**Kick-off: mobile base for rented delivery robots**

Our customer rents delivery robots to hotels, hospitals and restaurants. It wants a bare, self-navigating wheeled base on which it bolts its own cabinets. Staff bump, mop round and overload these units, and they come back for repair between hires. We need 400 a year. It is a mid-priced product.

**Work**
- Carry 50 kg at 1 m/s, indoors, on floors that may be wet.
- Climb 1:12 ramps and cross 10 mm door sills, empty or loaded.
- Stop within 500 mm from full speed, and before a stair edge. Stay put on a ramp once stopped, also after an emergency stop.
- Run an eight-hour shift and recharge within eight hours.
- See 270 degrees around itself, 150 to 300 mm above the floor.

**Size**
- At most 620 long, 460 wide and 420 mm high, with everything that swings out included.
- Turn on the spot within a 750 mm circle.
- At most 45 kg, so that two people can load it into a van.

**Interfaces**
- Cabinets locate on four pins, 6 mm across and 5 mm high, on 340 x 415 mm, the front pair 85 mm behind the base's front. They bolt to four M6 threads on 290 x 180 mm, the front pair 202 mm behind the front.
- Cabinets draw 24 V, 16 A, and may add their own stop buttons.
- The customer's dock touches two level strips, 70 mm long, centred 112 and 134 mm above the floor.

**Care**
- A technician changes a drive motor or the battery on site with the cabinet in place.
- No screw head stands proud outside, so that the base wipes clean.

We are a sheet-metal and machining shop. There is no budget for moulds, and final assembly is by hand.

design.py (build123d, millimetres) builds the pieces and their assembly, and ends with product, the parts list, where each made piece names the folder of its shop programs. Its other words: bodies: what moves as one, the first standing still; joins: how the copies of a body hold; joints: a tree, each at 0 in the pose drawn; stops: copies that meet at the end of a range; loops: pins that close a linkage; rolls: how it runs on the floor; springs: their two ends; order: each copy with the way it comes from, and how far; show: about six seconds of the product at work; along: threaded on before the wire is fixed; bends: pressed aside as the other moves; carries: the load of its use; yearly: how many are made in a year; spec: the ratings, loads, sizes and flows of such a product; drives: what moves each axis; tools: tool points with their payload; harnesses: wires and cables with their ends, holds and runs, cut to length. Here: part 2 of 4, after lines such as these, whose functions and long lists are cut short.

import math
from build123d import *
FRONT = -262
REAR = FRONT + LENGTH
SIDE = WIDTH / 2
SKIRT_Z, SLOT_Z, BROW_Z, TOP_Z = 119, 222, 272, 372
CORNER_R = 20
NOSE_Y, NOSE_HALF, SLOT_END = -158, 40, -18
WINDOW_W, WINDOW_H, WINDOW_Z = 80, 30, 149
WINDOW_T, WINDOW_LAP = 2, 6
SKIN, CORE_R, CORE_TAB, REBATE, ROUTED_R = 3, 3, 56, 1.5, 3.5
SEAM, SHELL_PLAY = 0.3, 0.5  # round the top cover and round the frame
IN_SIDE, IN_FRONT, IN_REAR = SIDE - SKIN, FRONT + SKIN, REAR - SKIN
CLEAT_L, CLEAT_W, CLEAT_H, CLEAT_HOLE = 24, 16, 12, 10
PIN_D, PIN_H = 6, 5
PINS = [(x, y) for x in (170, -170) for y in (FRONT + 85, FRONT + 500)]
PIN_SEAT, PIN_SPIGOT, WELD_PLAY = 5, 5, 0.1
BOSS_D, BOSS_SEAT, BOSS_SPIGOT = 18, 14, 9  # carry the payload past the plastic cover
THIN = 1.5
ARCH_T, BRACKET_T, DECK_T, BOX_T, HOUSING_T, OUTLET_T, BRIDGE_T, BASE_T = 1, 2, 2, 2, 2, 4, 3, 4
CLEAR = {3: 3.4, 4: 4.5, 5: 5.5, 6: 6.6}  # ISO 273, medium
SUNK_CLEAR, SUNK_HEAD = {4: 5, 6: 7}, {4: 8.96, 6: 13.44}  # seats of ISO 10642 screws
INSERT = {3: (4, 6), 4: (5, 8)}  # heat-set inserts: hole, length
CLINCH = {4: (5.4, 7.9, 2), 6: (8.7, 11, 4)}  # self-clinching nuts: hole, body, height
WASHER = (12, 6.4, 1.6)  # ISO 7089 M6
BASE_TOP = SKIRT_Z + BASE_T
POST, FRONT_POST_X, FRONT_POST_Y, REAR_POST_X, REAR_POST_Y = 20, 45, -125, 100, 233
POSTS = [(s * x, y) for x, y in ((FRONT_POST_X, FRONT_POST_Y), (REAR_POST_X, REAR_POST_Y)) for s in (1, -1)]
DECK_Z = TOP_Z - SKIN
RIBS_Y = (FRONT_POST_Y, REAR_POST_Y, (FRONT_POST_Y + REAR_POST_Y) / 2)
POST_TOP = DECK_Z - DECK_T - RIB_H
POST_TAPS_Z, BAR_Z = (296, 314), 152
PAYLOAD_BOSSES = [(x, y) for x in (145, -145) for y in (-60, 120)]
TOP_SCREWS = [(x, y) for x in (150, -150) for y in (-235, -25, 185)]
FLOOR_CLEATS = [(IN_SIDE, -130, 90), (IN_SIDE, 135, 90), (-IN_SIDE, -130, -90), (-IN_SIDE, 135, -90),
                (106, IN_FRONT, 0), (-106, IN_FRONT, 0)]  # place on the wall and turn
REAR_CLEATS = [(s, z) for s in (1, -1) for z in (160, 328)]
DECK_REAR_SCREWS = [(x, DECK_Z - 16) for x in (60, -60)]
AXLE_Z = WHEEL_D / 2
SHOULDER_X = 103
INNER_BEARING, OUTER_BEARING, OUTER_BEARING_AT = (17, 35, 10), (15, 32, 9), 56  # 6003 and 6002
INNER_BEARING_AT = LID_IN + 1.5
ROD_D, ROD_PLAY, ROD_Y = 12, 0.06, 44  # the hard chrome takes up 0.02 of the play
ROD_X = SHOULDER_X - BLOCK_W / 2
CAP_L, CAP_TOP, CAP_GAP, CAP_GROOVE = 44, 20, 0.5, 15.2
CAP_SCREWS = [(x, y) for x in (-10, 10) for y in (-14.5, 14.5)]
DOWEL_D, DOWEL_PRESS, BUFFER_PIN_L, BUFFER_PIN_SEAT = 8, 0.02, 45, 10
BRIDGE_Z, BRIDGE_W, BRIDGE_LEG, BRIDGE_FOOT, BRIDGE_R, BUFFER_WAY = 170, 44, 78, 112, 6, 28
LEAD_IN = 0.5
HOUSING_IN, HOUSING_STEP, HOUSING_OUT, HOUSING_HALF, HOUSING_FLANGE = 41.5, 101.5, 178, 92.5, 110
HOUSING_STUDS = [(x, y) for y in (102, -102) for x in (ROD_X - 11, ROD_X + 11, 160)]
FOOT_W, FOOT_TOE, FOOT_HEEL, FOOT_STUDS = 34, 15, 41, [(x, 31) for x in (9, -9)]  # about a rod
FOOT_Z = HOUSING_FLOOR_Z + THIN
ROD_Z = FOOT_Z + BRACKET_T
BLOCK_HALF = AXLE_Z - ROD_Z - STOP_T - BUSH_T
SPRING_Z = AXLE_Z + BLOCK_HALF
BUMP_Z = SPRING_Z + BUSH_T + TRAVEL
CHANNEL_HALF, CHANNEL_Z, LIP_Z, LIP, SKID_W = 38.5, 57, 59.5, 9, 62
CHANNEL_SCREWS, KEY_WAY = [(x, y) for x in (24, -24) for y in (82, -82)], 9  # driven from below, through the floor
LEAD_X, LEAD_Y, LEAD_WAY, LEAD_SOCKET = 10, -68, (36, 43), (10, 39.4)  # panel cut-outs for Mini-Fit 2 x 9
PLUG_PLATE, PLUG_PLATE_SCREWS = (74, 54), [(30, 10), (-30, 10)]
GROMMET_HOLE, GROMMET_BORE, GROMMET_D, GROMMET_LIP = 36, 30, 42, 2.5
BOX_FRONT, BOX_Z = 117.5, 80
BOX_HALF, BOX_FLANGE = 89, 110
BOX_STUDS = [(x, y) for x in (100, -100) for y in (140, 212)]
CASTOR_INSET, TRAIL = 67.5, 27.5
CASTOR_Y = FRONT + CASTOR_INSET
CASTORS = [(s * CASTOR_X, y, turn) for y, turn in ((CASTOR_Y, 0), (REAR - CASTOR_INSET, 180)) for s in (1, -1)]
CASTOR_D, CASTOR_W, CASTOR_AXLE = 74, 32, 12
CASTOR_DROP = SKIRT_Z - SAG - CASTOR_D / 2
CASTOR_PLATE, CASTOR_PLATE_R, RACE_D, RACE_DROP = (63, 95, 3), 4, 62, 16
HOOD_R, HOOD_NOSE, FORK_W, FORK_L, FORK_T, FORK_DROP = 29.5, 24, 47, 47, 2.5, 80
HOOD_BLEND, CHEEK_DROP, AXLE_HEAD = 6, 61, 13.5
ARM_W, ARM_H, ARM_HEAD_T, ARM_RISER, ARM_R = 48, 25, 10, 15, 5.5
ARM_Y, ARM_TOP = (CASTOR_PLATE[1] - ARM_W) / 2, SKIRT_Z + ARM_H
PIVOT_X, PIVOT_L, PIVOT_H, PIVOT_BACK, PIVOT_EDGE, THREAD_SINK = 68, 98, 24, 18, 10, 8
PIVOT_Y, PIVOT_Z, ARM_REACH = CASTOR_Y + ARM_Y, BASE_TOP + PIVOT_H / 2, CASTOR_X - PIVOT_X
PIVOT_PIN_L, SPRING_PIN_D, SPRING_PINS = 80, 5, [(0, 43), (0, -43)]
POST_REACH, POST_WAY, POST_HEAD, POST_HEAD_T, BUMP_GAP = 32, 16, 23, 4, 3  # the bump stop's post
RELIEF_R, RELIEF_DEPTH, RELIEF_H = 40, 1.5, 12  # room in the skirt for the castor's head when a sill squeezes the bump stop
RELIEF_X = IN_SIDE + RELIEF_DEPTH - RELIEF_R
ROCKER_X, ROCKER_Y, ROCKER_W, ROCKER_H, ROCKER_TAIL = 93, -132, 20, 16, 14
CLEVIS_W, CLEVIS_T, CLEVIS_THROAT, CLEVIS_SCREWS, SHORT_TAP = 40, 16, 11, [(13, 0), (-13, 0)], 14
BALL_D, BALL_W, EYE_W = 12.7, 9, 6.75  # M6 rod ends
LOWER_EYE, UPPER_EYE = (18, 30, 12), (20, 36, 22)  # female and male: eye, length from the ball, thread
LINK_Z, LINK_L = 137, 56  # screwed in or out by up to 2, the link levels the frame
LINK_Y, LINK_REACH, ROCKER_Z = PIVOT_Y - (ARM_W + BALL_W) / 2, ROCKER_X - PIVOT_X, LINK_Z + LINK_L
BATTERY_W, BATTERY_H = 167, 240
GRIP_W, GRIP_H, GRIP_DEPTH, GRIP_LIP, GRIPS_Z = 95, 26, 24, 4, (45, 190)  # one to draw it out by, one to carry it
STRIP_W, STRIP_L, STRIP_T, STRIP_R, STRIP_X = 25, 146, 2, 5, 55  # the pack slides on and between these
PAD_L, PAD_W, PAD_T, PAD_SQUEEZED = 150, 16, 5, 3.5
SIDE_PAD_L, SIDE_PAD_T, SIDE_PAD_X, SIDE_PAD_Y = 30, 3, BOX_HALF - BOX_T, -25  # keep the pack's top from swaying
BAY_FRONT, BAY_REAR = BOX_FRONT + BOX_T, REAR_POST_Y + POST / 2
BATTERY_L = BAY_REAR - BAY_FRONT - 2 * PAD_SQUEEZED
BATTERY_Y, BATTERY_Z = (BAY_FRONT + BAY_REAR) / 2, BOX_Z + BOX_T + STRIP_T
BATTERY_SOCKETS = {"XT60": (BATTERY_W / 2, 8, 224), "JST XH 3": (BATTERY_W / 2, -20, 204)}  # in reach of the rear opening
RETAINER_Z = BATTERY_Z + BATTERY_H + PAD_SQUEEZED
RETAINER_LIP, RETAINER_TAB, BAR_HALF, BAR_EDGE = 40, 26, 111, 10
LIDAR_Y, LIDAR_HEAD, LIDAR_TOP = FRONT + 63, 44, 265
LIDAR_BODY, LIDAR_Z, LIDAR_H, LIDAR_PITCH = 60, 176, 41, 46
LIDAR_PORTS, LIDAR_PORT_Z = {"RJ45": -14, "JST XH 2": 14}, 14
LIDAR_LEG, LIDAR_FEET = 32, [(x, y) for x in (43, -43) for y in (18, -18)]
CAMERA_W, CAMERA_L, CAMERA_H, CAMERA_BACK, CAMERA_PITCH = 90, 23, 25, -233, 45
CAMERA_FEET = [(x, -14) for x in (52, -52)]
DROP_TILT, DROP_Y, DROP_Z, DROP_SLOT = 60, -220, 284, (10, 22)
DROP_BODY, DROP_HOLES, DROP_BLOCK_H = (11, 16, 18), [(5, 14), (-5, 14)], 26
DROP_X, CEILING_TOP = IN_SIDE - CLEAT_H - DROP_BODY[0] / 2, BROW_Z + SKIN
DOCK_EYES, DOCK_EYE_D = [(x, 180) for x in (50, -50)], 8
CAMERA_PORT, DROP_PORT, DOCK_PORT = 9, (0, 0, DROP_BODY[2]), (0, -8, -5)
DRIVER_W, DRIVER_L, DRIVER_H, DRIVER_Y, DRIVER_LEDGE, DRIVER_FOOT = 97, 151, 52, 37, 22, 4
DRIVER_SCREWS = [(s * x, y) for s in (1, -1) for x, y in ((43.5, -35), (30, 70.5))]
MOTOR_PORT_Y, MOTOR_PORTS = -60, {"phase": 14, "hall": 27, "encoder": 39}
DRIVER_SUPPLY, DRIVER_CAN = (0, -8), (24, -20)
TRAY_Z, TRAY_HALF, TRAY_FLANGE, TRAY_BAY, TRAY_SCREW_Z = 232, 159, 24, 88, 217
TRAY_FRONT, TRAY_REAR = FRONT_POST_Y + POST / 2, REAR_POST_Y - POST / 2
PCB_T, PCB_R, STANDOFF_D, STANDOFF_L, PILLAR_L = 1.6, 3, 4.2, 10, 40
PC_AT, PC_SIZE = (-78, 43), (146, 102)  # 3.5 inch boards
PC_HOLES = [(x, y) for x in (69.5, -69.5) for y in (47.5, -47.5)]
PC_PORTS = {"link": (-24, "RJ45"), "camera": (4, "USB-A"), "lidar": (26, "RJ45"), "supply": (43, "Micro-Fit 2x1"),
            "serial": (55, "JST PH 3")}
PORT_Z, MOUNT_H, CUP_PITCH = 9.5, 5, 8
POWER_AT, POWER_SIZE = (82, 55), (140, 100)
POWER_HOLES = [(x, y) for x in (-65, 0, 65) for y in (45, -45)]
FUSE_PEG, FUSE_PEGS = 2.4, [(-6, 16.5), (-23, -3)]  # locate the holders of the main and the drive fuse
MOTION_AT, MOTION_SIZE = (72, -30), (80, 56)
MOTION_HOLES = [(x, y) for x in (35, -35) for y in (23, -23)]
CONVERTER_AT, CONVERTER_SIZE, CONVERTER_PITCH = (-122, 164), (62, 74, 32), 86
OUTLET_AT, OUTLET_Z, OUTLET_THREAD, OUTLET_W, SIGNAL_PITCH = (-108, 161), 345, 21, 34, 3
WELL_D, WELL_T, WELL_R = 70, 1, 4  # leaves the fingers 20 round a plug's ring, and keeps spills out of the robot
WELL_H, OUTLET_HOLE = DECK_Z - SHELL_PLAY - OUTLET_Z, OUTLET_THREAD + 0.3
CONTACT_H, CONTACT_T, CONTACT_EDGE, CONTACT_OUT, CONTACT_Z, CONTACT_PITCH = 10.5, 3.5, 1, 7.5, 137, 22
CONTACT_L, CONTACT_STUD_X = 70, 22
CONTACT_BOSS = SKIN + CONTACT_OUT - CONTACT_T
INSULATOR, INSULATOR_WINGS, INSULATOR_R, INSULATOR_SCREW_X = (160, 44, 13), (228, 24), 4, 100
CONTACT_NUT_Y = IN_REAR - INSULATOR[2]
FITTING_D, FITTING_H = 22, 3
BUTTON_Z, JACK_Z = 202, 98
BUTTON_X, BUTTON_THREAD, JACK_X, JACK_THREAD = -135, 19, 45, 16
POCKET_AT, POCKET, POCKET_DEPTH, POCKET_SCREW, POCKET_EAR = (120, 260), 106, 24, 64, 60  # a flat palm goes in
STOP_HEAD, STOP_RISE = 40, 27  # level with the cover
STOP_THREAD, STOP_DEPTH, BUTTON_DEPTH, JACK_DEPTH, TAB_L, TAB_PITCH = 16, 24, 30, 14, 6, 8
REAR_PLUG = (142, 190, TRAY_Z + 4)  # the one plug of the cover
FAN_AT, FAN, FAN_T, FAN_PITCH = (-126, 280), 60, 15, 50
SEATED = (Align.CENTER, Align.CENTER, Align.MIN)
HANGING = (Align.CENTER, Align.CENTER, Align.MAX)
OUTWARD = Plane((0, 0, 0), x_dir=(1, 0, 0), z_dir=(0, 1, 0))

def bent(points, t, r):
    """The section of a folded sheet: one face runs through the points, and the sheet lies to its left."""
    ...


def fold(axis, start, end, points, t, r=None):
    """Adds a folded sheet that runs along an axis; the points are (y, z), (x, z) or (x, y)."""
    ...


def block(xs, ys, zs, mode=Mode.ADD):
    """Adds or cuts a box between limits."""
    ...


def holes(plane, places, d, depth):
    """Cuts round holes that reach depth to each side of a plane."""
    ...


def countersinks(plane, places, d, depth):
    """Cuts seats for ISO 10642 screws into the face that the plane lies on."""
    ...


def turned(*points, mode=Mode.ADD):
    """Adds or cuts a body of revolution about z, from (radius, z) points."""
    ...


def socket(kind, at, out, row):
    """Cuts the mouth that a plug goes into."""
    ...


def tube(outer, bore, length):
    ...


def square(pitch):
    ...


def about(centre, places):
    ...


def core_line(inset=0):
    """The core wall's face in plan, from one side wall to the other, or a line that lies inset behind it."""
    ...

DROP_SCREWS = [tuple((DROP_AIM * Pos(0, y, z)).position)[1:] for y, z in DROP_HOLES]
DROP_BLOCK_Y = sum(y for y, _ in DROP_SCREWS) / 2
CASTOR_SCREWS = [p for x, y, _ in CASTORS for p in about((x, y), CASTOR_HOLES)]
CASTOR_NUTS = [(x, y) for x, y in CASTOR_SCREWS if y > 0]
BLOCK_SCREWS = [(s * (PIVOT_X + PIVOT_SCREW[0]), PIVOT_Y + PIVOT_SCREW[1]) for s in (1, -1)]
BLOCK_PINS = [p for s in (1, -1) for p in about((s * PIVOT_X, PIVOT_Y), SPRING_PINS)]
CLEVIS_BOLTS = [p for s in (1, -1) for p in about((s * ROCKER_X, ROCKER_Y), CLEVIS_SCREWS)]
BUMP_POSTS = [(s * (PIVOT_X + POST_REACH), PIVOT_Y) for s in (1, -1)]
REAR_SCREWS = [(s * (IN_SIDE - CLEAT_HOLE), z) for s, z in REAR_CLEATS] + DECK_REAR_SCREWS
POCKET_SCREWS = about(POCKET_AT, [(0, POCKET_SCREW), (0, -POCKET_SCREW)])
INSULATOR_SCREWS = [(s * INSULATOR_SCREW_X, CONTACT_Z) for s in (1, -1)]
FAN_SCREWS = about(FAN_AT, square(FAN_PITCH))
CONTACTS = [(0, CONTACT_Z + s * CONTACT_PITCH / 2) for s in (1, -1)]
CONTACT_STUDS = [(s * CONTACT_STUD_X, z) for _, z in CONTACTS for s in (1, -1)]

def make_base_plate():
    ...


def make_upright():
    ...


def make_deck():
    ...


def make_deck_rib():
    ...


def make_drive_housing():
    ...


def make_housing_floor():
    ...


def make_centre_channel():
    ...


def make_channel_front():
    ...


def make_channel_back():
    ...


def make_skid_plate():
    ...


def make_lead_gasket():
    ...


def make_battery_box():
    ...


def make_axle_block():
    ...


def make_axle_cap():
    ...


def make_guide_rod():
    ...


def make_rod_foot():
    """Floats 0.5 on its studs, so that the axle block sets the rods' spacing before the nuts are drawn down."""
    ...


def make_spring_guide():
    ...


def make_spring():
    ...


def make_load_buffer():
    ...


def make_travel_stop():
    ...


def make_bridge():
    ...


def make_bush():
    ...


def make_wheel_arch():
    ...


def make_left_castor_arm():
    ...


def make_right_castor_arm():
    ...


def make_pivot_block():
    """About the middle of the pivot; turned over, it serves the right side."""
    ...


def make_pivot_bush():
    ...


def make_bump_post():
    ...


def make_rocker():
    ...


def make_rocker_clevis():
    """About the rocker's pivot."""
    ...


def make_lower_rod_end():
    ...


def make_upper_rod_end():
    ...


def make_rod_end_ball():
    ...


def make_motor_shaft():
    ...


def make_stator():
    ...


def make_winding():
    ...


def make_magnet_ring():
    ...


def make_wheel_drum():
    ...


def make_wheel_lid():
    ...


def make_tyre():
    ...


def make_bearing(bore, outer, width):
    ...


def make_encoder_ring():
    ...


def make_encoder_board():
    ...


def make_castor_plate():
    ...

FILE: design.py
def make_castor_fork():
    top, inside = -RACE_DROP - 0.1, FORK_W / 2 - FORK_T
    with BuildPart() as fork:
        for wall, mode in ((0, Mode.ADD), (FORK_T, Mode.SUBTRACT)):
            with BuildSketch(Plane.XY.offset(-FORK_DROP)) as hood:
                Circle(HOOD_R - wall)
                Rectangle(FORK_W - 2 * wall, FORK_L - wall, align=(Align.CENTER, Align.MIN))
                fillet(hood.vertices().filter_by_position(Axis.Y, 1, HOOD_R), HOOD_BLEND + wall)
                fillet(hood.vertices().group_by(Axis.Y)[-1], FORK_T + 0.5 - wall)
            extrude(amount=FORK_DROP + top - wall, mode=mode)
        with BuildSketch(Plane.XY.offset(-CHEEK_DROP)):  # the guard that lies close round the wheel
            Circle(HOOD_R - FORK_T / 2)
            Rectangle(2 * inside + FORK_T, 2 * HOOD_R, mode=Mode.INTERSECT)
            Rectangle(2 * inside + FORK_T, FORK_L - FORK_T / 2, align=(Align.CENTER, Align.MIN))
        extrude(amount=CHEEK_DROP + 1 - HOOD_NOSE)
        with BuildSketch(Plane.YZ):  # the hood's slanted mouth
            Polygon((-HOOD_R - 1, 1 - HOOD_NOSE), (-HOOD_R - 1, -FORK_DROP), (TRAIL - 7.5, -FORK_DROP), align=None)
        extrude(amount=RACE_D, both=True, mode=Mode.SUBTRACT)
        with BuildSketch(Plane.XZ), Locations((0, -CASTOR_DROP)):  # wheel arch
            SlotOverall(CASTOR_D + 2, CASTOR_W + 2, rotation=90)
        extrude(amount=FORK_L, both=True, mode=Mode.SUBTRACT)
        block((-inside, inside), (TRAIL, FORK_L), (-FORK_DROP, -CHEEK_DROP), Mode.SUBTRACT)
        with Locations(Plane.YZ), Locations((TRAIL, -CASTOR_DROP)):
            Cylinder(CASTOR_AXLE / 2, FORK_W)
            with Locations(*[(0, 0, s * (HOOD_R + FORK_W / 2) / 2) for s in (1, -1)]):
                Cylinder(AXLE_HEAD / 2, HOOD_R - FORK_W / 2)
        holes(Plane.XY.offset(top), [(0, 0)], 20.1, FORK_T)
    return fork.part


def make_castor_wheel():
    bore, half = CASTOR_AXLE / 2 + 0.05, CASTOR_W / 2
    shoulder = CASTOR_D / 2 - half
    with BuildPart() as wheel:
        with BuildSketch():
            with BuildLine():
                Polyline((-half, shoulder), (-half, bore), (half, bore), (half, shoulder))
                ThreePointArc((half, shoulder), (0, CASTOR_D / 2), (-half, shoulder))
            make_face()
            with Locations((0, bore)):  # spacer sleeve
                Rectangle(FORK_W - 2 * FORK_T - 0.4, 1, align=(Align.CENTER, Align.MIN))
        revolve(axis=Axis.X)
    return wheel.part


# ---- Shell

def bent_wrap():
    sill, lintel, front = SLOT_Z - SKIN + REBATE, BROW_Z + SKIN - REBATE, IN_FRONT - REBATE  # these edges stand in rebates
    with BuildPart() as wrap:
        fold("z", 0, sill - SKIRT_Z, [(-SIDE, IN_REAR), (-SIDE, FRONT), (SIDE, FRONT), (SIDE, IN_REAR)], SKIN, CORNER_R - SKIN)
        side = [(SLOT_END, sill), (IN_REAR, sill), (IN_REAR, TOP_Z), (front, TOP_Z), (front, lintel), (SLOT_END, lintel)]
        with BuildSketch(Plane.YZ.offset(IN_SIDE), Plane.YZ.offset(-SIDE)):
            Polygon(*about((0, -SKIRT_Z), side), align=None)
        extrude(amount=SKIN)
        with Locations((0, FRONT, WINDOW_Z - SKIRT_Z)):
            Box(WINDOW_W, 2 * SKIN, WINDOW_H, mode=Mode.SUBTRACT)
    return wrap.part


def make_shell_wrap():
    with BuildPart() as wrap:
        add(bent_wrap())
        holes(Plane.XY, [(RELIEF_X, CASTOR_Y), (-RELIEF_X, CASTOR_Y)], 2 * RELIEF_R, RELIEF_H)
    return wrap.part


def make_brow():
    with BuildPart() as brow:
        block((-SIDE, SIDE), (0, SKIN), (SKIN - REBATE, TOP_Z - BROW_Z))
        for s in (1, -1):
            block((s * IN_SIDE, s * SIDE), (SKIN - REBATE, SKIN), (0, TOP_Z - BROW_Z), Mode.SUBTRACT)
    return brow.part


def slot_plan(inset, corner):
    """The plan of the slot's floor or ceiling, inset from the shell's outside, with a notch for the core wall's tab."""
    *_, nose, end = core_line(SKIN)
    heel = (end[0] - (end[1] - SLOT_END) * (end[0] - nose[0]) / (end[1] - nose[1]), SLOT_END)
    half = [(SIDE - inset, FRONT + inset), (SIDE - inset, SLOT_END), heel, nose]
    with BuildSketch() as plan:
        Polygon(*half, *((-x, y) for x, y in reversed(half)), align=None)
        fillet(plan.vertices().group_by(Axis.Y)[1], ROUTED_R)
        if corner:
            fillet(plan.vertices().group_by(Axis.Y)[0], corner - inset)
        with Locations((0, NOSE_Y)):
            RectangleRounded(CORE_TAB + 2 * ROUTED_R, 3 * SKIN, ROUTED_R, align=(Align.CENTER, Align.MIN), mode=Mode.SUBTRACT)
    return plan.sketch


def make_slot_floor():
    with BuildPart() as floor:
        extrude(slot_plan(0, CORNER_R), amount=REBATE - SKIN)
        extrude(slot_plan(SKIN, CORNER_R), amount=-SKIN)
        holes(Plane.XY, [(0, LIDAR_Y)], LIDAR_HEAD + 3, SKIN)
    return floor.part


def make_slot_ceiling():
    beam = DROP_Y - (DROP_Z - BROW_Z - SKIN / 2) * math.tan(math.radians(DROP_TILT))
    with BuildPart() as ceiling:
        extrude(slot_plan(0, 0), amount=SKIN - REBATE)
        extrude(slot_plan(SKIN, 0), amount=SKIN)
        with BuildSketch(), Locations((DROP_X, beam), (-DROP_X, beam)):
            RectangleRounded(*DROP_SLOT, ROUTED_R)
        extrude(amount=SKIN, mode=Mode.SUBTRACT)
    return ceiling.part


def make_core_wall():
    with BuildPart() as wall:
        fold("z", 0, BROW_Z - SLOT_Z, core_line(), SKIN, CORE_R)
        block((-CORE_TAB / 2, CORE_TAB / 2), (NOSE_Y, NOSE_Y + SKIN), (-SKIN, BROW_Z - SLOT_Z + SKIN))
    return wall.part


def make_cleat():
    with BuildPart() as cleat:
        block((-CLEAT_L / 2, CLEAT_L / 2), (0, CLEAT_W), (0, CLEAT_H))
        holes(Plane.XY, [(0, CLEAT_HOLE)], INSERT[4][0], CLEAT_H)
    return cleat.part


def make_sensor_block():
    """Stands in the corner of side wall and slot ceiling; its holes aim the drop sensor."""
    with BuildPart() as mount:
        Box(CLEAT_H, CLEAT_W, DROP_BLOCK_H, align=SEATED)
        holes(Plane.YZ, about((-DROP_BLOCK_Y, -CEILING_TOP), DROP_SCREWS), INSERT[3][0], CLEAT_H)
    return mount.part


def make_window():
    with BuildPart() as window:
        with BuildSketch():
            RectangleRounded(WINDOW_W + 2 * WINDOW_LAP, WINDOW_H + 2 * WINDOW_LAP, 2)
        extrude(amount=WINDOW_T)
    return window.part


def make_top_cover():
    with BuildPart() as cover:
        block((SEAM - IN_SIDE, IN_SIDE - SEAM), (IN_FRONT + SEAM, IN_REAR - SEAM), (-SKIN, 0))
        holes(Plane.XY, PINS, PIN_D + 1, SKIN)
        holes(Plane.XY, PAYLOAD_BOSSES, BOSS_D + 1, SKIN)
        holes(Plane.XY, [OUTLET_AT], WELL_D - 1, SKIN)
        countersinks(Plane.XY, TOP_SCREWS, 4, SKIN)
    return cover.part


def make_top_pin():
    with BuildPart() as pin:
        Cylinder(PIN_D / 2, SKIN + PIN_H, align=SEATED)
        Cylinder((PIN_SEAT - WELD_PLAY) / 2, PIN_SPIGOT, align=HANGING)
        chamfer(pin.edges().group_by(Axis.Z)[0] + pin.edges().group_by(Axis.Z)[-1], LEAD_IN)
    return pin.part


def make_payload_boss():
    with BuildPart() as boss:
        Cylinder(BOSS_D / 2, SKIN, align=SEATED)
        Cylinder(BOSS_SEAT / 2, BOSS_SPIGOT, align=HANGING)
        chamfer(boss.edges().group_by(Axis.Z)[0], LEAD_IN)
        Hole(3)  # M6
    return boss.part


def make_rear_cover():
    half = [(BOX_HALF, BOX_Z), (BOX_HALF, SKIRT_Z), (SIDE, SKIRT_Z), (SIDE, TOP_Z)]
    with BuildPart() as cover:
        with BuildSketch(Plane.XZ) as outline:
            Polygon(*half, *((-x, z) for x, z in reversed(half)), align=None)
            fillet(outline.vertices().group_by(Axis.Y)[1].sort_by(Axis.X)[1:3], ROUTED_R)
            with Locations(POCKET_AT):
                RectangleRounded(POCKET - 2, POCKET - 2, 6, mode=Mode.SUBTRACT)
            with Locations(*CONTACTS):
                SlotOverall(CONTACT_L + 0.6, CONTACT_H + 0.6, mode=Mode.SUBTRACT)
            for rise in range(-24, 25, 8):  # fan grille
                with Locations((FAN_AT[0], FAN_AT[1] + rise)):
                    SlotOverall(round(2 * math.sqrt((FAN / 2 - 2) ** 2 - rise ** 2)), 4.5, mode=Mode.SUBTRACT)
        extrude(amount=SKIN)
        holes(Plane.XZ, [(BUTTON_X, BUTTON_Z)], BUTTON_THREAD + 0.3, SKIN)
        holes(Plane.XZ, [(JACK_X, JACK_Z)], JACK_THREAD + 0.3, SKIN)
        holes(Plane.XZ, DOCK_EYES, DOCK_EYE_D + 0.3, SKIN)
        countersinks(OUTWARD, [(x, -z) for x, z in REAR_SCREWS + POCKET_SCREWS + INSULATOR_SCREWS + FAN_SCREWS], 4, SKIN)
    return cover.part


# ---- Fittings of the rear cover, about z, which points out of the robot

def make_stop_pocket():
    half, low, ear = POCKET / 2 + THIN, -POCKET_DEPTH - THIN, POCKET_SCREW + 7
    flat, relief = half - 2 * THIN - 0.5, POCKET_EAR / 2 + THIN
    with BuildPart() as pocket:
        for axis in "xy":
            fold(axis, -flat, flat, [(-half, -SEAM), (-half, low), (half, low), (half, -SEAM)], THIN)
        block((-relief, relief), (-ear, ear), (-3 * THIN, 0), Mode.SUBTRACT)
        fold("x", -POCKET_EAR / 2, POCKET_EAR / 2, [(-ear, -THIN), (-half, -THIN), (-half, -10)], THIN)
        fold("x", -POCKET_EAR / 2, POCKET_EAR / 2, [(half, -10), (half, -THIN), (ear, -THIN)], THIN)
        holes(Plane.XY.offset(low), [(0, 0)], STOP_THREAD + 0.3, THIN)
        holes(Plane.XY, [(0, POCKET_SCREW), (0, -POCKET_SCREW)], CLINCH[4][0], THIN)
    return pocket.part


def insulator_plan():
    with BuildSketch() as plan:
        Rectangle(*INSULATOR[:2])
        Rectangle(*INSULATOR_WINGS)
        fillet(plan.vertices(), INSULATOR_R)
    return plan.sketch


def make_contact_insulator():
    t = INSULATOR[2]
    with BuildPart() as insulator:
        extrude(insulator_plan(), amount=-t)
        with BuildSketch(), GridLocations(0, CONTACT_PITCH, 1, 2):
            SlotOverall(CONTACT_L, CONTACT_H)
        extrude(amount=CONTACT_BOSS)
        holes(Plane.XY, about((0, -CONTACT_Z), CONTACT_STUDS), CLEAR[3], t)
        holes(Plane.XY, about((0, -CONTACT_Z), INSULATOR_SCREWS), CLEAR[4], t)
    return insulator.part


def make_charging_contact():
    with BuildPart() as contact:
        with BuildSketch():
            SlotOverall(CONTACT_L, CONTACT_H)
        extrude(amount=CONTACT_T)
        chamfer(contact.edges().group_by(Axis.Z)[-1], CONTACT_EDGE)
        holes(Plane.XY, [(CONTACT_STUD_X, 0), (-CONTACT_STUD_X, 0)], 3, CONTACT_T)
    return contact.part


def tabs(depth, rows=1):
    with Locations((0, 0, -depth)), GridLocations(TAB_PITCH, TAB_PITCH, 2, rows):
        Box(0.5, 2.8, TAB_L, align=HANGING)


def make_power_button():
    with BuildPart() as body:
        Cylinder(FITTING_D / 2, FITTING_H, align=SEATED)
        chamfer(body.edges().sort_by(Axis.Z)[-1], 0.6)
        Cylinder(BUTTON_THREAD / 2, 16, align=HANGING)
        Cylinder(8, BUTTON_DEPTH, align=HANGING)
        holes(Plane.XY, [(0, 0)], 14.6, 8)
        tabs(BUTTON_DEPTH)
    return body.part


def make_power_button_cap():
    with BuildPart() as cap:
        with Locations((0, 0, FITTING_H)):
            Cylinder(7.25, 8.5, align=HANGING)
        chamfer(cap.edges().sort_by(Axis.Z)[-1], 0.4)
    return cap.part


def make_charger_socket():
    with BuildPart() as jack:
        Cylinder(FITTING_D / 2, FITTING_H, align=SEATED)
        chamfer(jack.edges().sort_by(Axis.Z)[-1], 0.6)
        Cylinder(JACK_THREAD / 2, JACK_DEPTH, align=HANGING)
        turned((1.25, -8), (2.9, -8), (2.9, FITTING_H), (0, FITTING_H), (0, 1), (1.25, 1), mode=Mode.SUBTRACT)  # 5.5 x 2.5 barrel
        tabs(JACK_DEPTH)
    return jack.part


def make_stop_button():
    with BuildPart() as body:
        Cylinder(10, 5, align=SEATED)
        Cylinder(STOP_THREAD / 2, 12, align=HANGING)
        Cylinder(7.5, STOP_DEPTH, align=HANGING)
        holes(Plane.XY, [(0, 0)], 12.1, 5)
        tabs(STOP_DEPTH, rows=2)
    return body.part


def make_stop_button_head():
    with BuildPart() as head:
        turned((0, -2), (6, -2), (6, 12), (STOP_HEAD / 2, 12), (STOP_HEAD / 2, STOP_RISE), (0, STOP_RISE))
        fillet(head.edges().filter_by(GeomType.CIRCLE).sort_by(Axis.Z)[-1], 5)
    return head.part


def make_dock_receiver():
    with BuildPart() as receiver:
        Box(22, 16, 9, align=HANGING)
        Cylinder(DOCK_EYE_D / 2, SKIN, align=SEATED)
        socket("JST PH 3", DOCK_PORT, (0, -1, 0), (1, 0, 0))
    return receiver.part


def make_fan_frame():
    with BuildPart() as frame:
        with BuildSketch():
            RectangleRounded(FAN, FAN, 4)
            Circle(FAN / 2 - 1.5, mode=Mode.SUBTRACT)
        extrude(amount=-FAN_T)
        with BuildSketch():
            Circle(14.5)
            with PolarLocations(21, 3, 45):
                Rectangle(17, 3)
        extrude(amount=-2.4)
        Cylinder(4, FAN_T - 3, align=HANGING)
        holes(Plane.XY, square(FAN_PITCH), 4.3, FAN_T)
    return frame.part


def make_fan_rotor():
    with BuildPart() as rotor:
        turned((4.05, -2.6), (4.05, 2.9 - FAN_T), (0, 2.9 - FAN_T), (0, 0.5 - FAN_T), (14.5, 0.5 - FAN_T), (14.5, -2.6))
        with PolarLocations(20, 7), Locations(Location((0, 0, -8.5), (40, 0, 0))):
            Box(14, 13, 1)
    return rotor.part


# ---- Sensors and their brackets

def make_lidar():
    with BuildPart() as lidar:
        Box(LIDAR_BODY, LIDAR_BODY, LIDAR_H, align=SEATED)
        fillet(lidar.edges().filter_by(Axis.Z), 6)
        chamfer(lidar.edges().group_by(Axis.Z)[-1], 2)
        holes(Plane.XY, square(LIDAR_PITCH), 3, 8)  # M3
        for kind, x in LIDAR_PORTS.items():
            socket(kind, (x, LIDAR_BODY / 2, LIDAR_PORT_Z), (0, 1, 0), (1, 0, 0))
    return lidar.part


def make_lidar_head():
    with BuildPart() as head:
        Cylinder(LIDAR_HEAD / 2, LIDAR_TOP - LIDAR_Z - LIDAR_H, align=SEATED)
        fillet(head.edges().sort_by(Axis.Z)[-1], 0.5)
    return head.part


def make_lidar_bracket():
    leg, foot, top = LIDAR_LEG, LIDAR_FEET[0][0] + 6, LIDAR_Z - BASE_TOP - BRACKET_T
    with BuildPart() as bracket:
        fold("y", -LIDAR_BODY / 2, LIDAR_BODY / 2, [(-foot, 0), (-leg, 0), (-leg, top), (leg, top), (leg, 0), (foot, 0)], BRACKET_T)
        holes(Plane.XY, LIDAR_FEET, CLEAR[4], BRACKET_T)
        holes(Plane.XY.offset(top), square(LIDAR_PITCH), CLEAR[3], BRACKET_T)
    return bracket.part


def make_depth_camera():
    with BuildPart() as camera:
        with BuildSketch(Plane.XZ):
            RectangleRounded(CAMERA_W, CAMERA_H, 6)
        extrude(amount=CAMERA_L)
        holes(Plane.XZ.offset(CAMERA_L), [(-25, 0), (-6, 0), (9, 0), (25, 0)], 9, 1)  # lenses and projector
        holes(Plane.XZ, [(CAMERA_PITCH / 2, 0), (-CAMERA_PITCH / 2, 0)], 3, 8)  # M3
        socket("USB-C", (-CAMERA_W / 2, -CAMERA_PORT, 0), (-1, 0, 0), (0, 1, 0))
    return camera.part


def make_camera_bracket():
    eye = WINDOW_Z - BASE_TOP
    with BuildPart() as bracket:
        fold("x", -59, 59, [(-22, 0), (BRACKET_T, 0), (BRACKET_T, eye + 10)], BRACKET_T)
        holes(Plane.XY, CAMERA_FEET, CLEAR[4], BRACKET_T)
        holes(Plane.XZ, [(CAMERA_PITCH / 2, eye), (-CAMERA_PITCH / 2, eye)], CLEAR[3], BRACKET_T)
    return bracket.part


def make_drop_sensor():
    with BuildPart() as sensor:
        Box(*DROP_BODY, align=SEATED)
        holes(Plane.YZ, DROP_HOLES, CLEAR[3], DROP_BODY[0])
        holes(Plane.XY, [(0, 0)], 7, 1)  # window
        socket("JST PH 3", DROP_PORT, (0, 0, 1), (1, 0, 0))
    return sensor.part


def make_aerial():
    with BuildPart() as aerial:
        Box(45, 12, 0.5, align=SEATED)
        Box(5, 4, 2, align=SEATED)  # feed point
    return aerial.part


# ---- Supply and electronics

def make_battery():
    back = BATTERY_L / 2
    with BuildPart() as battery:
        Box(BATTERY_W, BATTERY_L, BATTERY_H, align=SEATED)
        fillet(battery.edges().filter_by(Axis.Z), 6)
        fillet(battery.edges().group_by(Axis.Z)[0], 3)
        with BuildSketch(Plane.XY.offset(BATTERY_H - 80)):  # the lid's seam
            Rectangle(BATTERY_W + 2, BATTERY_L + 2)
            RectangleRounded(BATTERY_W - 2, BATTERY_L - 2, 5, mode=Mode.SUBTRACT)
        extrude(amount=1.5, mode=Mode.SUBTRACT)
        for z in GRIPS_Z:  # the fingers hook up behind a lip
            with BuildSketch(Plane.XZ.offset(-back)), Locations((0, z)):
                RectangleRounded(GRIP_W, GRIP_H, 6)
            extrude(amount=GRIP_DEPTH, mode=Mode.SUBTRACT)
            block((-GRIP_W / 2, GRIP_W / 2), (back - GRIP_DEPTH, back - GRIP_LIP), (z, z + GRIP_H), Mode.SUBTRACT)
        for kind, at in BATTERY_SOCKETS.items():
            socket(kind, at, (1, 0, 0), (0, 1, 0))
    return battery.part


def make_slide_strip():
    with BuildPart() as strip:
        with BuildSketch():
            RectangleRounded(STRIP_W, STRIP_L, STRIP_R)
        extrude(amount=STRIP_T)
    return strip.part


def make_battery_pad():
    with BuildPart() as pad:
        Box(PAD_L, PAD_W, PAD_T, align=SEATED)
    return pad.part


def make_side_pad():
    with BuildPart() as pad:
        Box(PAD_W, SIDE_PAD_L, SIDE_PAD_T, align=SEATED)
    return pad.part


def make_battery_retainer():
    half, ear, low = BATTERY_W / 2, REAR_POST_X + POST / 2, POST_TAPS_Z[0] - RETAINER_Z - 8
    with BuildPart() as retainer:
        fold("x", -half, half, [(-RETAINER_LIP, 0), (0, 0), (0, low)], BRACKET_T)
        fold("y", SIDE_PAD_Y - SIDE_PAD_L / 2, SIDE_PAD_Y + SIDE_PAD_L / 2,
             [(-SIDE_PAD_X, -RETAINER_TAB), (-SIDE_PAD_X, 0), (SIDE_PAD_X, 0), (SIDE_PAD_X, -RETAINER_TAB)], BRACKET_T)
        block((-ear, ear), (0, BRACKET_T), (low, -6))
        holes(Plane.XZ, [(s * REAR_POST_X, z - RETAINER_Z) for s in (1, -1) for z in POST_TAPS_Z], CLEAR[4], BRACKET_T)
    return retainer.part


def make_battery_bar():
    leg, low = CONTACT_NUT_Y - BAY_REAR, BAR_Z - CONTACT_Z + INSULATOR_WINGS[1] / 2
    with BuildPart() as bar:
        fold("y", -BAR_EDGE, low, [(-BAR_HALF, leg), (-BAR_HALF, 0), (BAR_HALF, 0), (BAR_HALF, leg)], BRACKET_T)
        holes(Plane.XY, [(REAR_POST_X, 0), (-REAR_POST_X, 0)], CLEAR[4], BRACKET_T)
    return bar.part


def make_motor_driver():
    half, end = DRIVER_W / 2, DRIVER_L / 2
    with BuildPart() as driver:
        Box(DRIVER_W, DRIVER_L, DRIVER_FOOT, align=SEATED)
        block((-half, half), (-end, 30 - end), (0, DRIVER_LEDGE))
        block((11 - half, half - 11), (30 - end, end - 11), (0, DRIVER_H))
        with Locations((0, end - 35, DRIVER_H)), GridLocations(8, 0, 9, 1):  # fins
            Box(5, 70, 14, align=HANGING, mode=Mode.SUBTRACT)
        holes(Plane.XY, DRIVER_SCREWS, CLEAR[4], DRIVER_FOOT)
        for s in (1, -1):
            for port, x in MOTOR_PORTS.items():
                socket("MR30" if port == "phase" else "JST PH 6", (s * x, MOTOR_PORT_Y, DRIVER_LEDGE), (0, 0, 1), (0, 1, 0))
        socket("XT60", (*DRIVER_SUPPLY, DRIVER_H), (0, 0, 1), (1, 0, 0))
        socket("JST XH 4", (*DRIVER_CAN, DRIVER_H), (0, 0, 1), (1, 0, 0))
    return driver.part

def make_plug_plate():
    with BuildPart() as plate:
        with BuildSketch():
            RectangleRounded(*PLUG_PLATE, 4)
            with Locations((LEAD_X, 0), (-LEAD_X, 0)):
                Rectangle(*LEAD_SOCKET, mode=Mode.SUBTRACT)
        extrude(amount=BRACKET_T)
        holes(Plane.XY, PLUG_PLATE_SCREWS, CLEAR[4], BRACKET_T)
    return plate.part


def bare_board(size, screws):
    with BuildPart() as board:
        with BuildSketch():
            RectangleRounded(*size, PCB_R)
        extrude(amount=PCB_T)
        holes(Plane.XY, screws, 3.2, PCB_T)
    return board.part


def make_power_board():
    with BuildPart() as board:
        add(bare_board(POWER_SIZE, POWER_HOLES))
        holes(Plane.XY, FUSE_PEGS, FUSE_PEG, PCB_T)
    return board.part


def make_motion_board():
    return bare_board(MOTION_SIZE, MOTION_HOLES)


def make_computer():
    with BuildPart() as computer:
        add(bare_board(PC_SIZE, PC_HOLES))
        with Locations((0, 10, PCB_T)):
            Box(26, 26, 2, align=SEATED)  # processor
            with GridLocations(112, 20, 2, 3):
                Box(10, 14, 1.2, align=SEATED)  # memory and controllers
    return computer.part


def make_heat_sink(fins, length, height):
    with BuildPart() as sink:
        Box(6 * fins - 4, length, 3, align=SEATED)
        with GridLocations(6, 0, fins, 1):
            Box(2, length, height, align=SEATED)
    return sink.part


def make_ports(names):
    edge = -PC_SIZE[1] / 2
    with BuildPart() as ports:
        block((-34, 62), (edge, edge + 20), (PCB_T, 2 * PORT_Z - PCB_T))
        for x, kind in map(PC_PORTS.get, names):
            socket(kind, (x, edge, PORT_Z), (0, -1, 0), (1, 0, 0))
    return ports.part


def make_converter():
    width, length, height = CONVERTER_SIZE
    with BuildPart() as converter:
        Box(width, length, height, align=SEATED)
        with BuildSketch():
            RectangleRounded(24, CONVERTER_PITCH + 12, 4)
        extrude(amount=3)
        with Locations((0, 0, height)), GridLocations(7, 0, 8, 1):  # fins
            Box(4, length, 10, align=HANGING, mode=Mode.SUBTRACT)
        holes(Plane.XY, [(0, CONVERTER_PITCH / 2), (0, -CONVERTER_PITCH / 2)], CLEAR[4], 3)
    return converter.part


def make_outlet_bracket():
    post, shelf = TRAY_REAR - OUTLET_AT[1], OUTLET_Z - WELL_T
    with BuildPart() as bracket:
        fold("x", -OUTLET_W / 2, OUTLET_W / 2, [(post, POST_TAPS_Z[0] - shelf - 8), (post, 0), (-19, 0)], OUTLET_T, 1.5 * OUTLET_T)
        holes(Plane.XY, [(0, 0)], OUTLET_HOLE, OUTLET_T)
        holes(Plane.XZ.offset(-post), [(-REAR_POST_X - OUTLET_AT[0], z - shelf) for z in POST_TAPS_Z], CLEAR[4], OUTLET_T)
    return bracket.part


def make_outlet_well():
    with BuildPart() as well:
        revolve(Plane.XZ * bent([(WELL_D / 2, WELL_H), (WELL_D / 2, 0), (OUTLET_HOLE / 2, 0)], WELL_T, WELL_R), Axis.Z)
    return well.part


def make_payload_socket():
    with BuildPart() as outlet:
        turned((0, -14), (OUTLET_THREAD / 2, -14), (OUTLET_THREAD / 2, 0), (14, 0), (14, 3), (12, 3), (12, 14), (0, 14))
        for x, poles, pitch, d in ((-CUP_PITCH / 2, 2, CUP_PITCH, 3), (CUP_PITCH / 2, 4, SIGNAL_PITCH, 1)):
            with Locations((x, 0, 14)), GridLocations(0, pitch, 1, poles):
                Hole(d / 2, 10)
            with Locations((x, 0, -14)), GridLocations(0, pitch, 1, poles):
                Cylinder(d / 2 + 0.3, 5, align=HANGING)  # solder cups
    return outlet.part


def make_loop_plug():
    """Closes the stop loops while no payload is plugged in."""
    with BuildPart() as plug:
        turned((12, 3), (14.5, 3), (14.5, 23), (13, 25), (0, 25), (0, 14), (12, 14))
        with PolarLocations(15, 12):
            Cylinder(1.5, 25, align=SEATED, mode=Mode.SUBTRACT)  # flutes
    return plug.part


def make_tray_grommet():
    bore, neck, rim, panel = GROMMET_BORE / 2, GROMMET_HOLE / 2, GROMMET_D / 2, BRACKET_T
    with BuildPart() as grommet:
        turned((bore, -GROMMET_LIP), (rim, -GROMMET_LIP), (rim, 0), (neck, 0), (neck, panel), (rim, panel),
               (rim, panel + GROMMET_LIP), (bore, panel + GROMMET_LIP))
        rims = grommet.edges().filter_by(GeomType.CIRCLE).group_by(Axis.Z)
        fillet(rims[0] + rims[-1], 2)
    return grommet.part


def make_tie_mount():
    with BuildPart() as mount:
        Box(19, 19, 1.5, align=SEATED)
        Box(10, 5, MOUNT_H, align=SEATED)
        block((-2.5, 2.5), (-3, 3), (1.5, 3.5), Mode.SUBTRACT)
    return mount.part


# ---- Standard fasteners

def shank(d, length):
    turned((0, -length), (0.4 * d, -length), (d / 2, 0.1 * d - length), (d / 2, 0), (0, 0))


def hexagon(flats, z, height, mode=Mode.ADD):
    with BuildSketch(Plane.XY.offset(z)) as outline:
        RegularPolygon(flats / 2, 6, major_radius=False)
    extrude(outline.sketch, amount=height, mode=mode)


def make_cap_screw(d, length):
    head, key = {3: (5.5, 2.5), 4: (7, 3), 6: (10, 5)}[d]
    with BuildPart() as screw:
        Cylinder(head / 2, d, align=SEATED)
        chamfer(screw.edges().sort_by(Axis.Z)[-1], 0.1 * d)
        shank(d, length)
        hexagon(key, d, -0.55 * d, Mode.SUBTRACT)
    return screw.part


def make_sunk_screw(d, length):
    with BuildPart() as screw:
        Cone(d / 2, SUNK_HEAD[d] / 2, (SUNK_HEAD[d] - d) / 2, align=HANGING)
        shank(d, length)
        hexagon({4: 2.5, 6: 4}[d], 0, -0.45 * d, Mode.SUBTRACT)
    return screw.part


def make_stud(d, length):
    with BuildPart() as stud:
        Cylinder(d / 2, length, align=SEATED)
        chamfer(stud.edges().sort_by(Axis.Z)[-1], 0.1 * d)
    return stud.part


def make_dowel(d, length):
    with BuildPart() as dowel:
        Cylinder(d / 2, length, align=SEATED)
        chamfer(dowel.edges().filter_by(GeomType.CIRCLE), 0.1 * d)
    return dowel.part


def make_nut(d, flats, height):
    with BuildPart() as nut:
        hexagon(flats, 0, height)
        Hole(d / 2)
    return nut.part


def make_lock_nut(d, flats, body, height):
    with BuildPart() as nut:
        hexagon(flats, 0, body)
        Cylinder(flats / 2 - 0.3, height, align=SEATED)
        Hole(d / 2)
    return nut.part


def make_shoulder_screw():
    with BuildPart() as screw:
        turned((0, -11), (2.4, -11), (3, -10.4), (3, -2.6), (2.3, -2.6), (2.3, 0), (DOWEL_D / 2, 0), (DOWEL_D / 2, CLEVIS_W),
               (6.5, CLEVIS_W), (6.5, CLEVIS_W + 5), (6, CLEVIS_W + 5.5), (0, CLEVIS_W + 5.5))
        hexagon(4, CLEVIS_W + 5.5, -3.3, Mode.SUBTRACT)
    return screw.part


def make_spring_pin():
    length = BASE_T + PIVOT_H
    with BuildPart() as pin:
        Cylinder(SPRING_PIN_D / 2, length, align=HANGING)
        chamfer(pin.edges().filter_by(GeomType.CIRCLE), 1, 0.5)
        Hole(SPRING_PIN_D / 2 - 1)
        block((-0.3, 0.3), (-SPRING_PIN_D, 0), (-length, 0), Mode.SUBTRACT)
    return pin.part


def make_flange_nut():
    with BuildPart() as nut:
        turned((0, 0), (7.1, 0), (7.1, 1.1), (4.9, 2.2), (0, 2.2))
        hexagon(10, 0, 6)
        Hole(3)
    return nut.part


def make_clinch_nut(d):
    neck, body, height = CLINCH[d]
    with BuildPart() as nut:
        Cylinder(body / 2, height, align=SEATED)
        Cylinder(neck / 2, 0.9, align=HANGING)
        Hole(d / 2)
    return nut.part


def make_standoff():
    with BuildPart() as standoff:
        Cylinder(STANDOFF_D / 2, STANDOFF_L, align=SEATED)
        Hole(1.5)
    return standoff.part


def make_pillar():
    with BuildPart() as pillar:
        hexagon(5.5, 0, PILLAR_L)
        shank(3, 6)
        holes(Plane.XY.offset(PILLAR_L), [(0, 0)], 3, 6)
    return pillar.part


def make_insert(d):
    body, length = INSERT[d]
    with BuildPart() as insert:
        Cylinder(body / 2, length, align=HANGING)
        Hole(d / 2)
    return insert.part


# ---- Places

FLIP, TO_REAR, TO_FRONT = Rot(180, 0, 0), Rot(-90, 0, 0), Rot(90, 0, 0)
SIDES = [Rot(0, 0, 0), Rot(0, 0, 180)]  # the right drive module is the left one turned round
MOTORS = [side * Plane.YZ.offset(SHOULDER_X).location * Pos(0, AXLE_Z) for side in SIDES]
RODS = [side * Pos(ROD_X, y) for side in SIDES for y in (ROD_Y, -ROD_Y)]
FEET = [side * Pos(ROD_X, 0, FOOT_Z) * Rot(0, 0, turn) * Pos(0, ROD_Y) for side in SIDES for turn in (0, 180)]
PIVOTS = [Pos(s * PIVOT_X, PIVOT_Y, PIVOT_Z) * Rot(0, turn, 0) for s, turn in ((1, 0), (-1, 180))]
ROCKERS = [Pos(s * ROCKER_X, ROCKER_Y, ROCKER_Z) for s in (1, -1)]
ROCKER_AXES = [at * Rot(0, s * 90, 0) for s, at in zip((1, -1), ROCKERS)]  # z points outboard
LINKS = [Pos(s * ROCKER_X, LINK_Y, LINK_Z) for s in (1, -1)]
SWIVELS = [Pos(x, y, SKIRT_Z) * Rot(0, 0, turn) for x, y, turn in CASTORS]
CLEATS = ([Pos(x, y, BASE_TOP) * Rot(0, 0, turn) for x, y, turn in FLOOR_CLEATS]
          + [Pos(s * IN_SIDE, IN_REAR, z) * TO_FRONT * Rot(0, 0, s * 90) for s, z in REAR_CLEATS])
PADS = [Pos(0, BAY_FRONT, BOX_Z + 22) * TO_REAR, Pos(0, BAY_FRONT, TRAY_SCREW_Z + 1) * TO_REAR,
        Pos(0, BAY_REAR, RETAINER_Z - 22) * TO_FRONT, Pos(0, BAY_REAR - 26, RETAINER_Z) * FLIP, Pos(0, BAY_REAR, BAR_Z) * TO_FRONT]
SIDE_PADS = [Pos(s * SIDE_PAD_X, BAY_REAR + SIDE_PAD_Y, RETAINER_Z - PAD_W) * Rot(0, -s * 90, 0) for s in (1, -1)]
STRIPS = [Pos(0, (BAY_FRONT + IN_REAR) / 2) * at for s in (1, -1)
          for at in (Pos(s * STRIP_X, 0, BOX_Z + BOX_T), Pos(s * (BOX_HALF - BOX_T), 0, (BOX_Z + SKIRT_Z) / 2) * Rot(0, -s * 90, 0))]
TRAY_BOLTS = [Pos(x, y, TRAY_SCREW_Z) * (TO_REAR if y > 0 else TO_FRONT) for x, y in POSTS]  # z points away from the tray
TIE_MOUNTS = {  # what each is stuck to, and where; the bundle runs along its x
    "camera": ("Lidar bracket-1", Pos(-LIDAR_LEG - BRACKET_T, LIDAR_Y + 10, 160) * Rot(0, -90, 90)),
    "drop fork": ("Slot ceiling-1", Pos(70, -150, CEILING_TOP) * Rot(0, 0, 90)),
    "left drop": ("Slot ceiling-1", Pos(112, -170, CEILING_TOP)),
    "drop lane": ("Slot ceiling-1", Pos(0, -180, CEILING_TOP)),
    "right drop": ("Slot ceiling-1", Pos(-112, -170, CEILING_TOP)),
    "lidar supply": ("Upright-1", Pos(FRONT_POST_X - POST / 2, FRONT_POST_Y, LIDAR_Z + LIDAR_PORT_Z) * Rot(0, -90, 90)),
    "lidar data": ("Upright-2", Pos(-FRONT_POST_X, FRONT_POST_Y + POST / 2, LIDAR_Z + LIDAR_PORT_Z) * TO_REAR),
    "camera riser": ("Upright-2", Pos(-FRONT_POST_X - POST / 2, FRONT_POST_Y, 174) * Rot(0, -90, 90)),
    "lidar lane": ("Electronics tray-1", Pos(20, -53, TRAY_Z) * Rot(0, 0, 90)),
    "converter lane": ("Electronics tray-1", Pos(-45, 104.5, TRAY_Z)),
    "rear lane": ("Electronics tray-1", Pos(REAR_PLUG[0], 146, TRAY_Z) * Rot(0, 0, 90)),
    "cover trunk": ("Rear cover-1", Pos(126, IN_REAR, 170) * TO_FRONT),
    "cover riser": ("Rear cover-1", Pos(82, IN_REAR, 178) * TO_FRONT * Rot(0, 0, 135)),
    "cover cross": ("Rear cover-1", Pos(-10, IN_REAR, 225) * TO_FRONT),
    "fan cover": ("Rear cover-1", Pos(-80, IN_REAR, 225) * TO_FRONT),
    "stop pocket": ("Stop pocket-1", Pos(POCKET_AT[0] + 2, IN_REAR - POCKET_DEPTH - THIN, 220) * TO_FRONT * Rot(0, 0, 90)),
}


def on_rear(x, z, y=REAR):
    return Pos(x, y, z) * TO_REAR


if __name__ == "__main__":
    upright, rib, pin, cleat, pad = make_upright(), make_deck_rib(), make_top_pin(), make_cleat(), make_battery_pad()
    housing, housing_floor, gasket, bridge = make_drive_housing(), make_housing_floor(), make_lead_gasket(), make_bridge()
    axle_block, axle_cap, bush, rod = make_axle_block(), make_axle_cap(), make_bush(), make_guide_rod()
    spring, guide, stop, foot = make_spring(), make_spring_guide(), make_travel_stop(), make_rod_foot()
    buffer, arch, strip, side_pad = make_load_buffer(), make_wheel_arch(), make_slide_strip(), make_side_pad()
    pivot_block, pivot_bush, bump_post, spring_pin = make_pivot_block(), make_pivot_bush(), make_bump_post(), make_spring_pin()
    pivot_pin, buffer_pin, sensor_block = make_dowel(DOWEL_D, PIVOT_PIN_L), make_dowel(DOWEL_D, BUFFER_PIN_L), make_sensor_block()
    rocker, clevis, shoulder_screw, washer = make_rocker(), make_rocker_clevis(), make_shoulder_screw(), tube(*WASHER)
    lower_eye, upper_eye, ball, thin_nut = make_lower_rod_end(), make_upper_rod_end(), make_rod_end_ball(), make_nut(6, 10, 3)
    shaft, stator, winding, magnets = make_motor_shaft(), make_stator(), make_winding(), make_magnet_ring()
    drum, lid, tyre, encoder_ring, encoder = make_wheel_drum(), make_wheel_lid(), make_tyre(), make_encoder_ring(), make_encoder_board()
    inner_bearing, outer_bearing = make_bearing(*INNER_BEARING), make_bearing(*OUTER_BEARING)
    castor_plate, castor_fork, castor_wheel = make_castor_plate(), make_castor_fork(), make_castor_wheel()
    contact, receiver, drop_sensor, aerial = make_charging_contact(), make_dock_receiver(), make_drop_sensor(), make_aerial()
    tray_grommet, tie_mount, computer, boss = make_tray_grommet(), make_tie_mount(), make_computer(), make_payload_boss()
    cap = {(d, length): make_cap_screw(d, length) for d, lengths in ((3, (6, 8, 16)), (4, (5, 6, 8, 10, 12, 25)), (6, (16, 20, 35)))
           for length in lengths}
    sunk = {size: make_sunk_screw(*size) for size in ((4, 10), (4, 12), (4, 25), (6, 12), (6, 20), (6, 40))}
    stud = {size: make_stud(*size) for size in ((3, 30), (6, 12), (6, 15), (6, 18))}
    flange_nut, nut_m3 = make_flange_nut(), make_nut(3, 5.5, 2.4)
    lock_nut, lock_nut_m6 = make_lock_nut(4, 7, 3.2, 5), make_lock_nut(6, 10, 5.2, 7)
    clinch_m4, clinch_m6 = map(make_clinch_nut, CLINCH)
    insert_m3, insert_m4 = map(make_insert, INSERT)
    standoff, pillar = make_standoff(), make_pillar()

    assembly = Compound(children=[
        Pos(0, 0, SKIRT_Z) * make_base_plate(),  # Base plate-1
        *[Pos(x, y, BASE_TOP) * upright for x, y in POSTS],  # Upright
        *[Pos(x, y, SKIRT_Z) * FLIP * sunk[6, 20] for x, y in POSTS],  # Upright screw
        Pos(0, 0, DECK_Z) * make_deck(),  # Deck-1
        *[Pos(0, y, POST_TOP) * rib for y in RIBS_Y],  # Deck rib
        *[Pos(x, y, POST_TOP + BRACKET_T) * cap[6, 16] for x, y in POSTS],  # Deck screw
        *[Pos(x, y, DECK_Z) * boss for x, y in PAYLOAD_BOSSES],  # Payload boss
        *[Pos(x, y, DECK_Z - DECK_T) * FLIP * clinch_m4 for x, y in TOP_SCREWS],  # Deck nut
        *[on_rear(x, z, IN_REAR - DECK_T) * FLIP * clinch_m4 for x, z in DECK_REAR_SCREWS],  # Deck nut
        *[Pos(x, y, DECK_Z) * pin for x, y in PINS],  # Top pin

        Pos(0, 0, SKIRT_Z) * make_centre_channel(),  # Centre channel-1
        Pos(0, THIN - HOUSING_HALF, SKIRT_Z) * make_channel_front(),  # Channel front-1
        Pos(0, HOUSING_HALF - THIN, SKIRT_Z) * make_channel_back(),  # Channel back-1
        Pos(0, -LIP / 2, CHANNEL_Z) * make_skid_plate(),  # Skid plate-1
        *[Pos(x, y, SKIRT_Z - THIN) * FLIP * cap[4, 5] for x, y in CHANNEL_SCREWS],  # Channel screw
        *[side * Pos(CHANNEL_HALF, 0, SKIRT_Z) * Plane.YZ.location * gasket for side in SIDES],  # Lead gasket

        *[side * Pos(0, 0, SKIRT_Z) * housing for side in SIDES],  # Drive housing
        *[side * Pos(0, 0, SKIRT_Z) * housing_floor for side in SIDES],  # Housing floor
        *[side * Pos(x, y, SKIRT_Z - HOUSING_T) * stud[6, 18] for side in SIDES for x, y in HOUSING_STUDS],  # Housing stud
        *[side * Pos(0, 0, BASE_TOP) * arch for side in SIDES],  # Wheel arch
        *[side * Pos(x, y, BASE_TOP + (BRIDGE_T if x < SHOULDER_X else ARCH_T)) * flange_nut for side in SIDES for x, y in HOUSING_STUDS],  # Housing nut
        *[at * foot for at in FEET],  # Rod foot
        *[at * Pos(x, y, -THIN) * stud[6, 12] for at in FEET for x, y in FOOT_STUDS],  # Foot stud
        *[at * Pos(x, y, BRACKET_T) * flange_nut for at in FEET for x, y in FOOT_STUDS],  # Foot nut
        *[at * stud[6, 15] for at in FEET],  # Rod stud
        *[at * Pos(0, 0, ROD_Z) * rod for at in RODS],  # Guide rod
        *[at * Pos(0, 0, z) * stop for z in (ROD_Z, BUMP_Z) for at in RODS],  # Travel stop
        *[Pos(x, y, ARM_TOP + BUMP_GAP) * stop for x, y in BUMP_POSTS],  # Travel stop
        *[side * Pos(ROCKER_X, 0, SPRING_Z) * buffer for side in SIDES],  # Load buffer
        *[side * Pos(ROCKER_X, 0, SPRING_Z - BUFFER_PIN_SEAT) * buffer_pin for side in SIDES],  # Buffer pin
        *[at * Pos(0, 0, SPRING_Z) * spring for at in RODS],  # Spring
        *[at * Pos(0, 0, BRIDGE_Z) * guide for at in RODS],  # Spring guide
        *[side * Pos(ROD_X, 0, BASE_TOP) * bridge for side in SIDES],  # Bridge
        *[at * Pos(0, 0, BRIDGE_Z + BRIDGE_T) * cap[6, 16] for at in RODS],  # Rod screw
        *[side * Pos(ROD_X, 0, AXLE_Z) * axle_block for side in SIDES],  # Axle block
        *[at * end * bush for end in (Pos(0, 0, AXLE_Z - BLOCK_HALF) * FLIP, Pos(0, 0, SPRING_Z)) for at in RODS],  # Bush
        *[side * Pos(ROD_X, 0, AXLE_Z) * FLIP * axle_cap for side in SIDES],  # Axle cap
        *[side * Pos(ROD_X + x, y, AXLE_Z - CAP_TOP) * FLIP * cap[6, 35] for side in SIDES for x, y in CAP_SCREWS],  # Axle screw

        *[at * shaft for at in MOTORS],  # Motor shaft
        *[at * stator for at in MOTORS],  # Stator
        *[at * winding for at in MOTORS],  # Winding
        *[at * encoder for at in MOTORS],  # Encoder board
        *[at * encoder_ring for at in MOTORS],  # Encoder ring
        *[at * magnets for at in MOTORS],  # Magnet ring
        *[at * drum for at in MOTORS],  # Wheel drum
        *[at * lid for at in MOTORS],  # Wheel lid
        *[at * tyre for at in MOTORS],  # Tyre
        *[at * Pos(0, 0, INNER_BEARING_AT) * inner_bearing for at in MOTORS],  # Inboard bearing
        *[at * Pos(0, 0, OUTER_BEARING_AT) * outer_bearing for at in MOTORS],  # Outboard bearing

        Pos(PIVOT_X, CASTOR_Y, SKIRT_Z) * make_left_castor_arm(),  # Left castor arm-1
        Pos(-PIVOT_X, CASTOR_Y, SKIRT_Z) * make_right_castor_arm(),  # Right castor arm-1
        *[at * pivot_block for at in PIVOTS],  # Pivot block
        *[at * way * Pos(0, 0, ARM_W / 2) * pivot_bush for at in PIVOTS for way in (TO_REAR, TO_FRONT)],  # Pivot bush
        *[at * way * Pos(0, 0, ROCKER_W / 2) * pivot_bush for at in ROCKER_AXES for way in (Pos(), FLIP)],  # Pivot bush
        *[at * TO_REAR * Pos(0, 0, -PIVOT_PIN_L / 2) * pivot_pin for at in PIVOTS],  # Pivot pin
        *[Pos(x, y, BASE_TOP + PIVOT_H) * Rot(0, 0, 90) * spring_pin for x, y in BLOCK_PINS],  # Block pin
        *[Pos(x, y, SKIRT_Z) * FLIP * sunk[6, 20] for x, y in BLOCK_SCREWS],  # Pivot screw
        *[Pos(x, y, BASE_TOP) * bump_post for x, y in BUMP_POSTS],  # Bump post
        *[Pos(x, y, SKIRT_Z) * FLIP * sunk[6, 20] for x, y in BUMP_POSTS],  # Post screw
        *[at * side * clevis for at, side in zip(ROCKERS, SIDES)],  # Rocker clevis
        *[Pos(x, y, SKIRT_Z) * FLIP * sunk[6, 40] for x, y in CLEVIS_BOLTS],  # Clevis screw
        *[at * rocker for at in ROCKERS],  # Rocker
        *[at * Pos(0, 0, -CLEVIS_W / 2) * shoulder_screw for at in ROCKER_AXES],  # Rocker screw
        *[at * FLIP * Pos(0, 0, CLEVIS_W / 2) * washer for at in ROCKER_AXES],  # Rocker washer
        *[at * FLIP * Pos(0, 0, CLEVIS_W / 2 + WASHER[2]) * lock_nut_m6 for at in ROCKER_AXES],  # Rocker nut
        *[at * FLIP * lower_eye for at in LINKS],  # Lower rod end
        *[at * ball for at in LINKS],  # Lower ball
        *[at * Pos(0, 0, LINK_L) * upper_eye for at in LINKS],  # Upper rod end
        *[at * Pos(0, 0, LINK_L) * ball for at in LINKS],  # Upper ball
        *[at * Pos(0, 0, LOWER_EYE[1]) * thin_nut for at in LINKS],  # Link nut
        *[at * Pos(0, -BALL_W / 2, z) * TO_FRONT * cap[6, 20] for at in LINKS for z in (0, LINK_L)],  # Link screw
        *[at * castor_plate for at in SWIVELS],  # Castor plate
        *[at * castor_fork for at in SWIVELS],  # Castor fork
        *[at * Pos(0, TRAIL, -CASTOR_DROP) * castor_wheel for at in SWIVELS],  # Castor wheel
        *[Pos(x, y, BASE_TOP) * clinch_m6 for x, y in CASTOR_NUTS],  # Castor nut
        *[Pos(x, y, SKIRT_Z - CASTOR_PLATE[2]) * FLIP * sunk[6, 12] for x, y in CASTOR_SCREWS],  # Castor screw

        Pos(0, 0, SKIRT_Z) * make_battery_box(),  # Battery box-1
        *[Pos(x, y, SKIRT_Z - BOX_T) * stud[6, 15] for x, y in BOX_STUDS],  # Box stud
        *[Pos(x, y, BASE_TOP) * flange_nut for x, y in BOX_STUDS],  # Box nut
        *[at * strip for at in STRIPS],  # Slide strip
        Pos(0, BATTERY_Y, BATTERY_Z) * make_battery(),  # Battery-1
        *[at * pad for at in PADS],  # Battery pad
        *[at * side_pad for at in SIDE_PADS],  # Side pad
        Pos(0, BAY_REAR, RETAINER_Z) * make_battery_retainer(),  # Battery retainer-1
        on_rear(0, BAR_Z, BAY_REAR) * make_battery_bar(),  # Battery bar-1
        *[on_rear(s * REAR_POST_X, z, BAY_REAR + BRACKET_T) * cap[4, 10] for s in (1, -1) for z in (BAR_Z, *POST_TAPS_Z)],  # Retainer screw

        Pos(0, DRIVER_Y, BASE_TOP) * make_motor_driver(),  # Motor driver-1
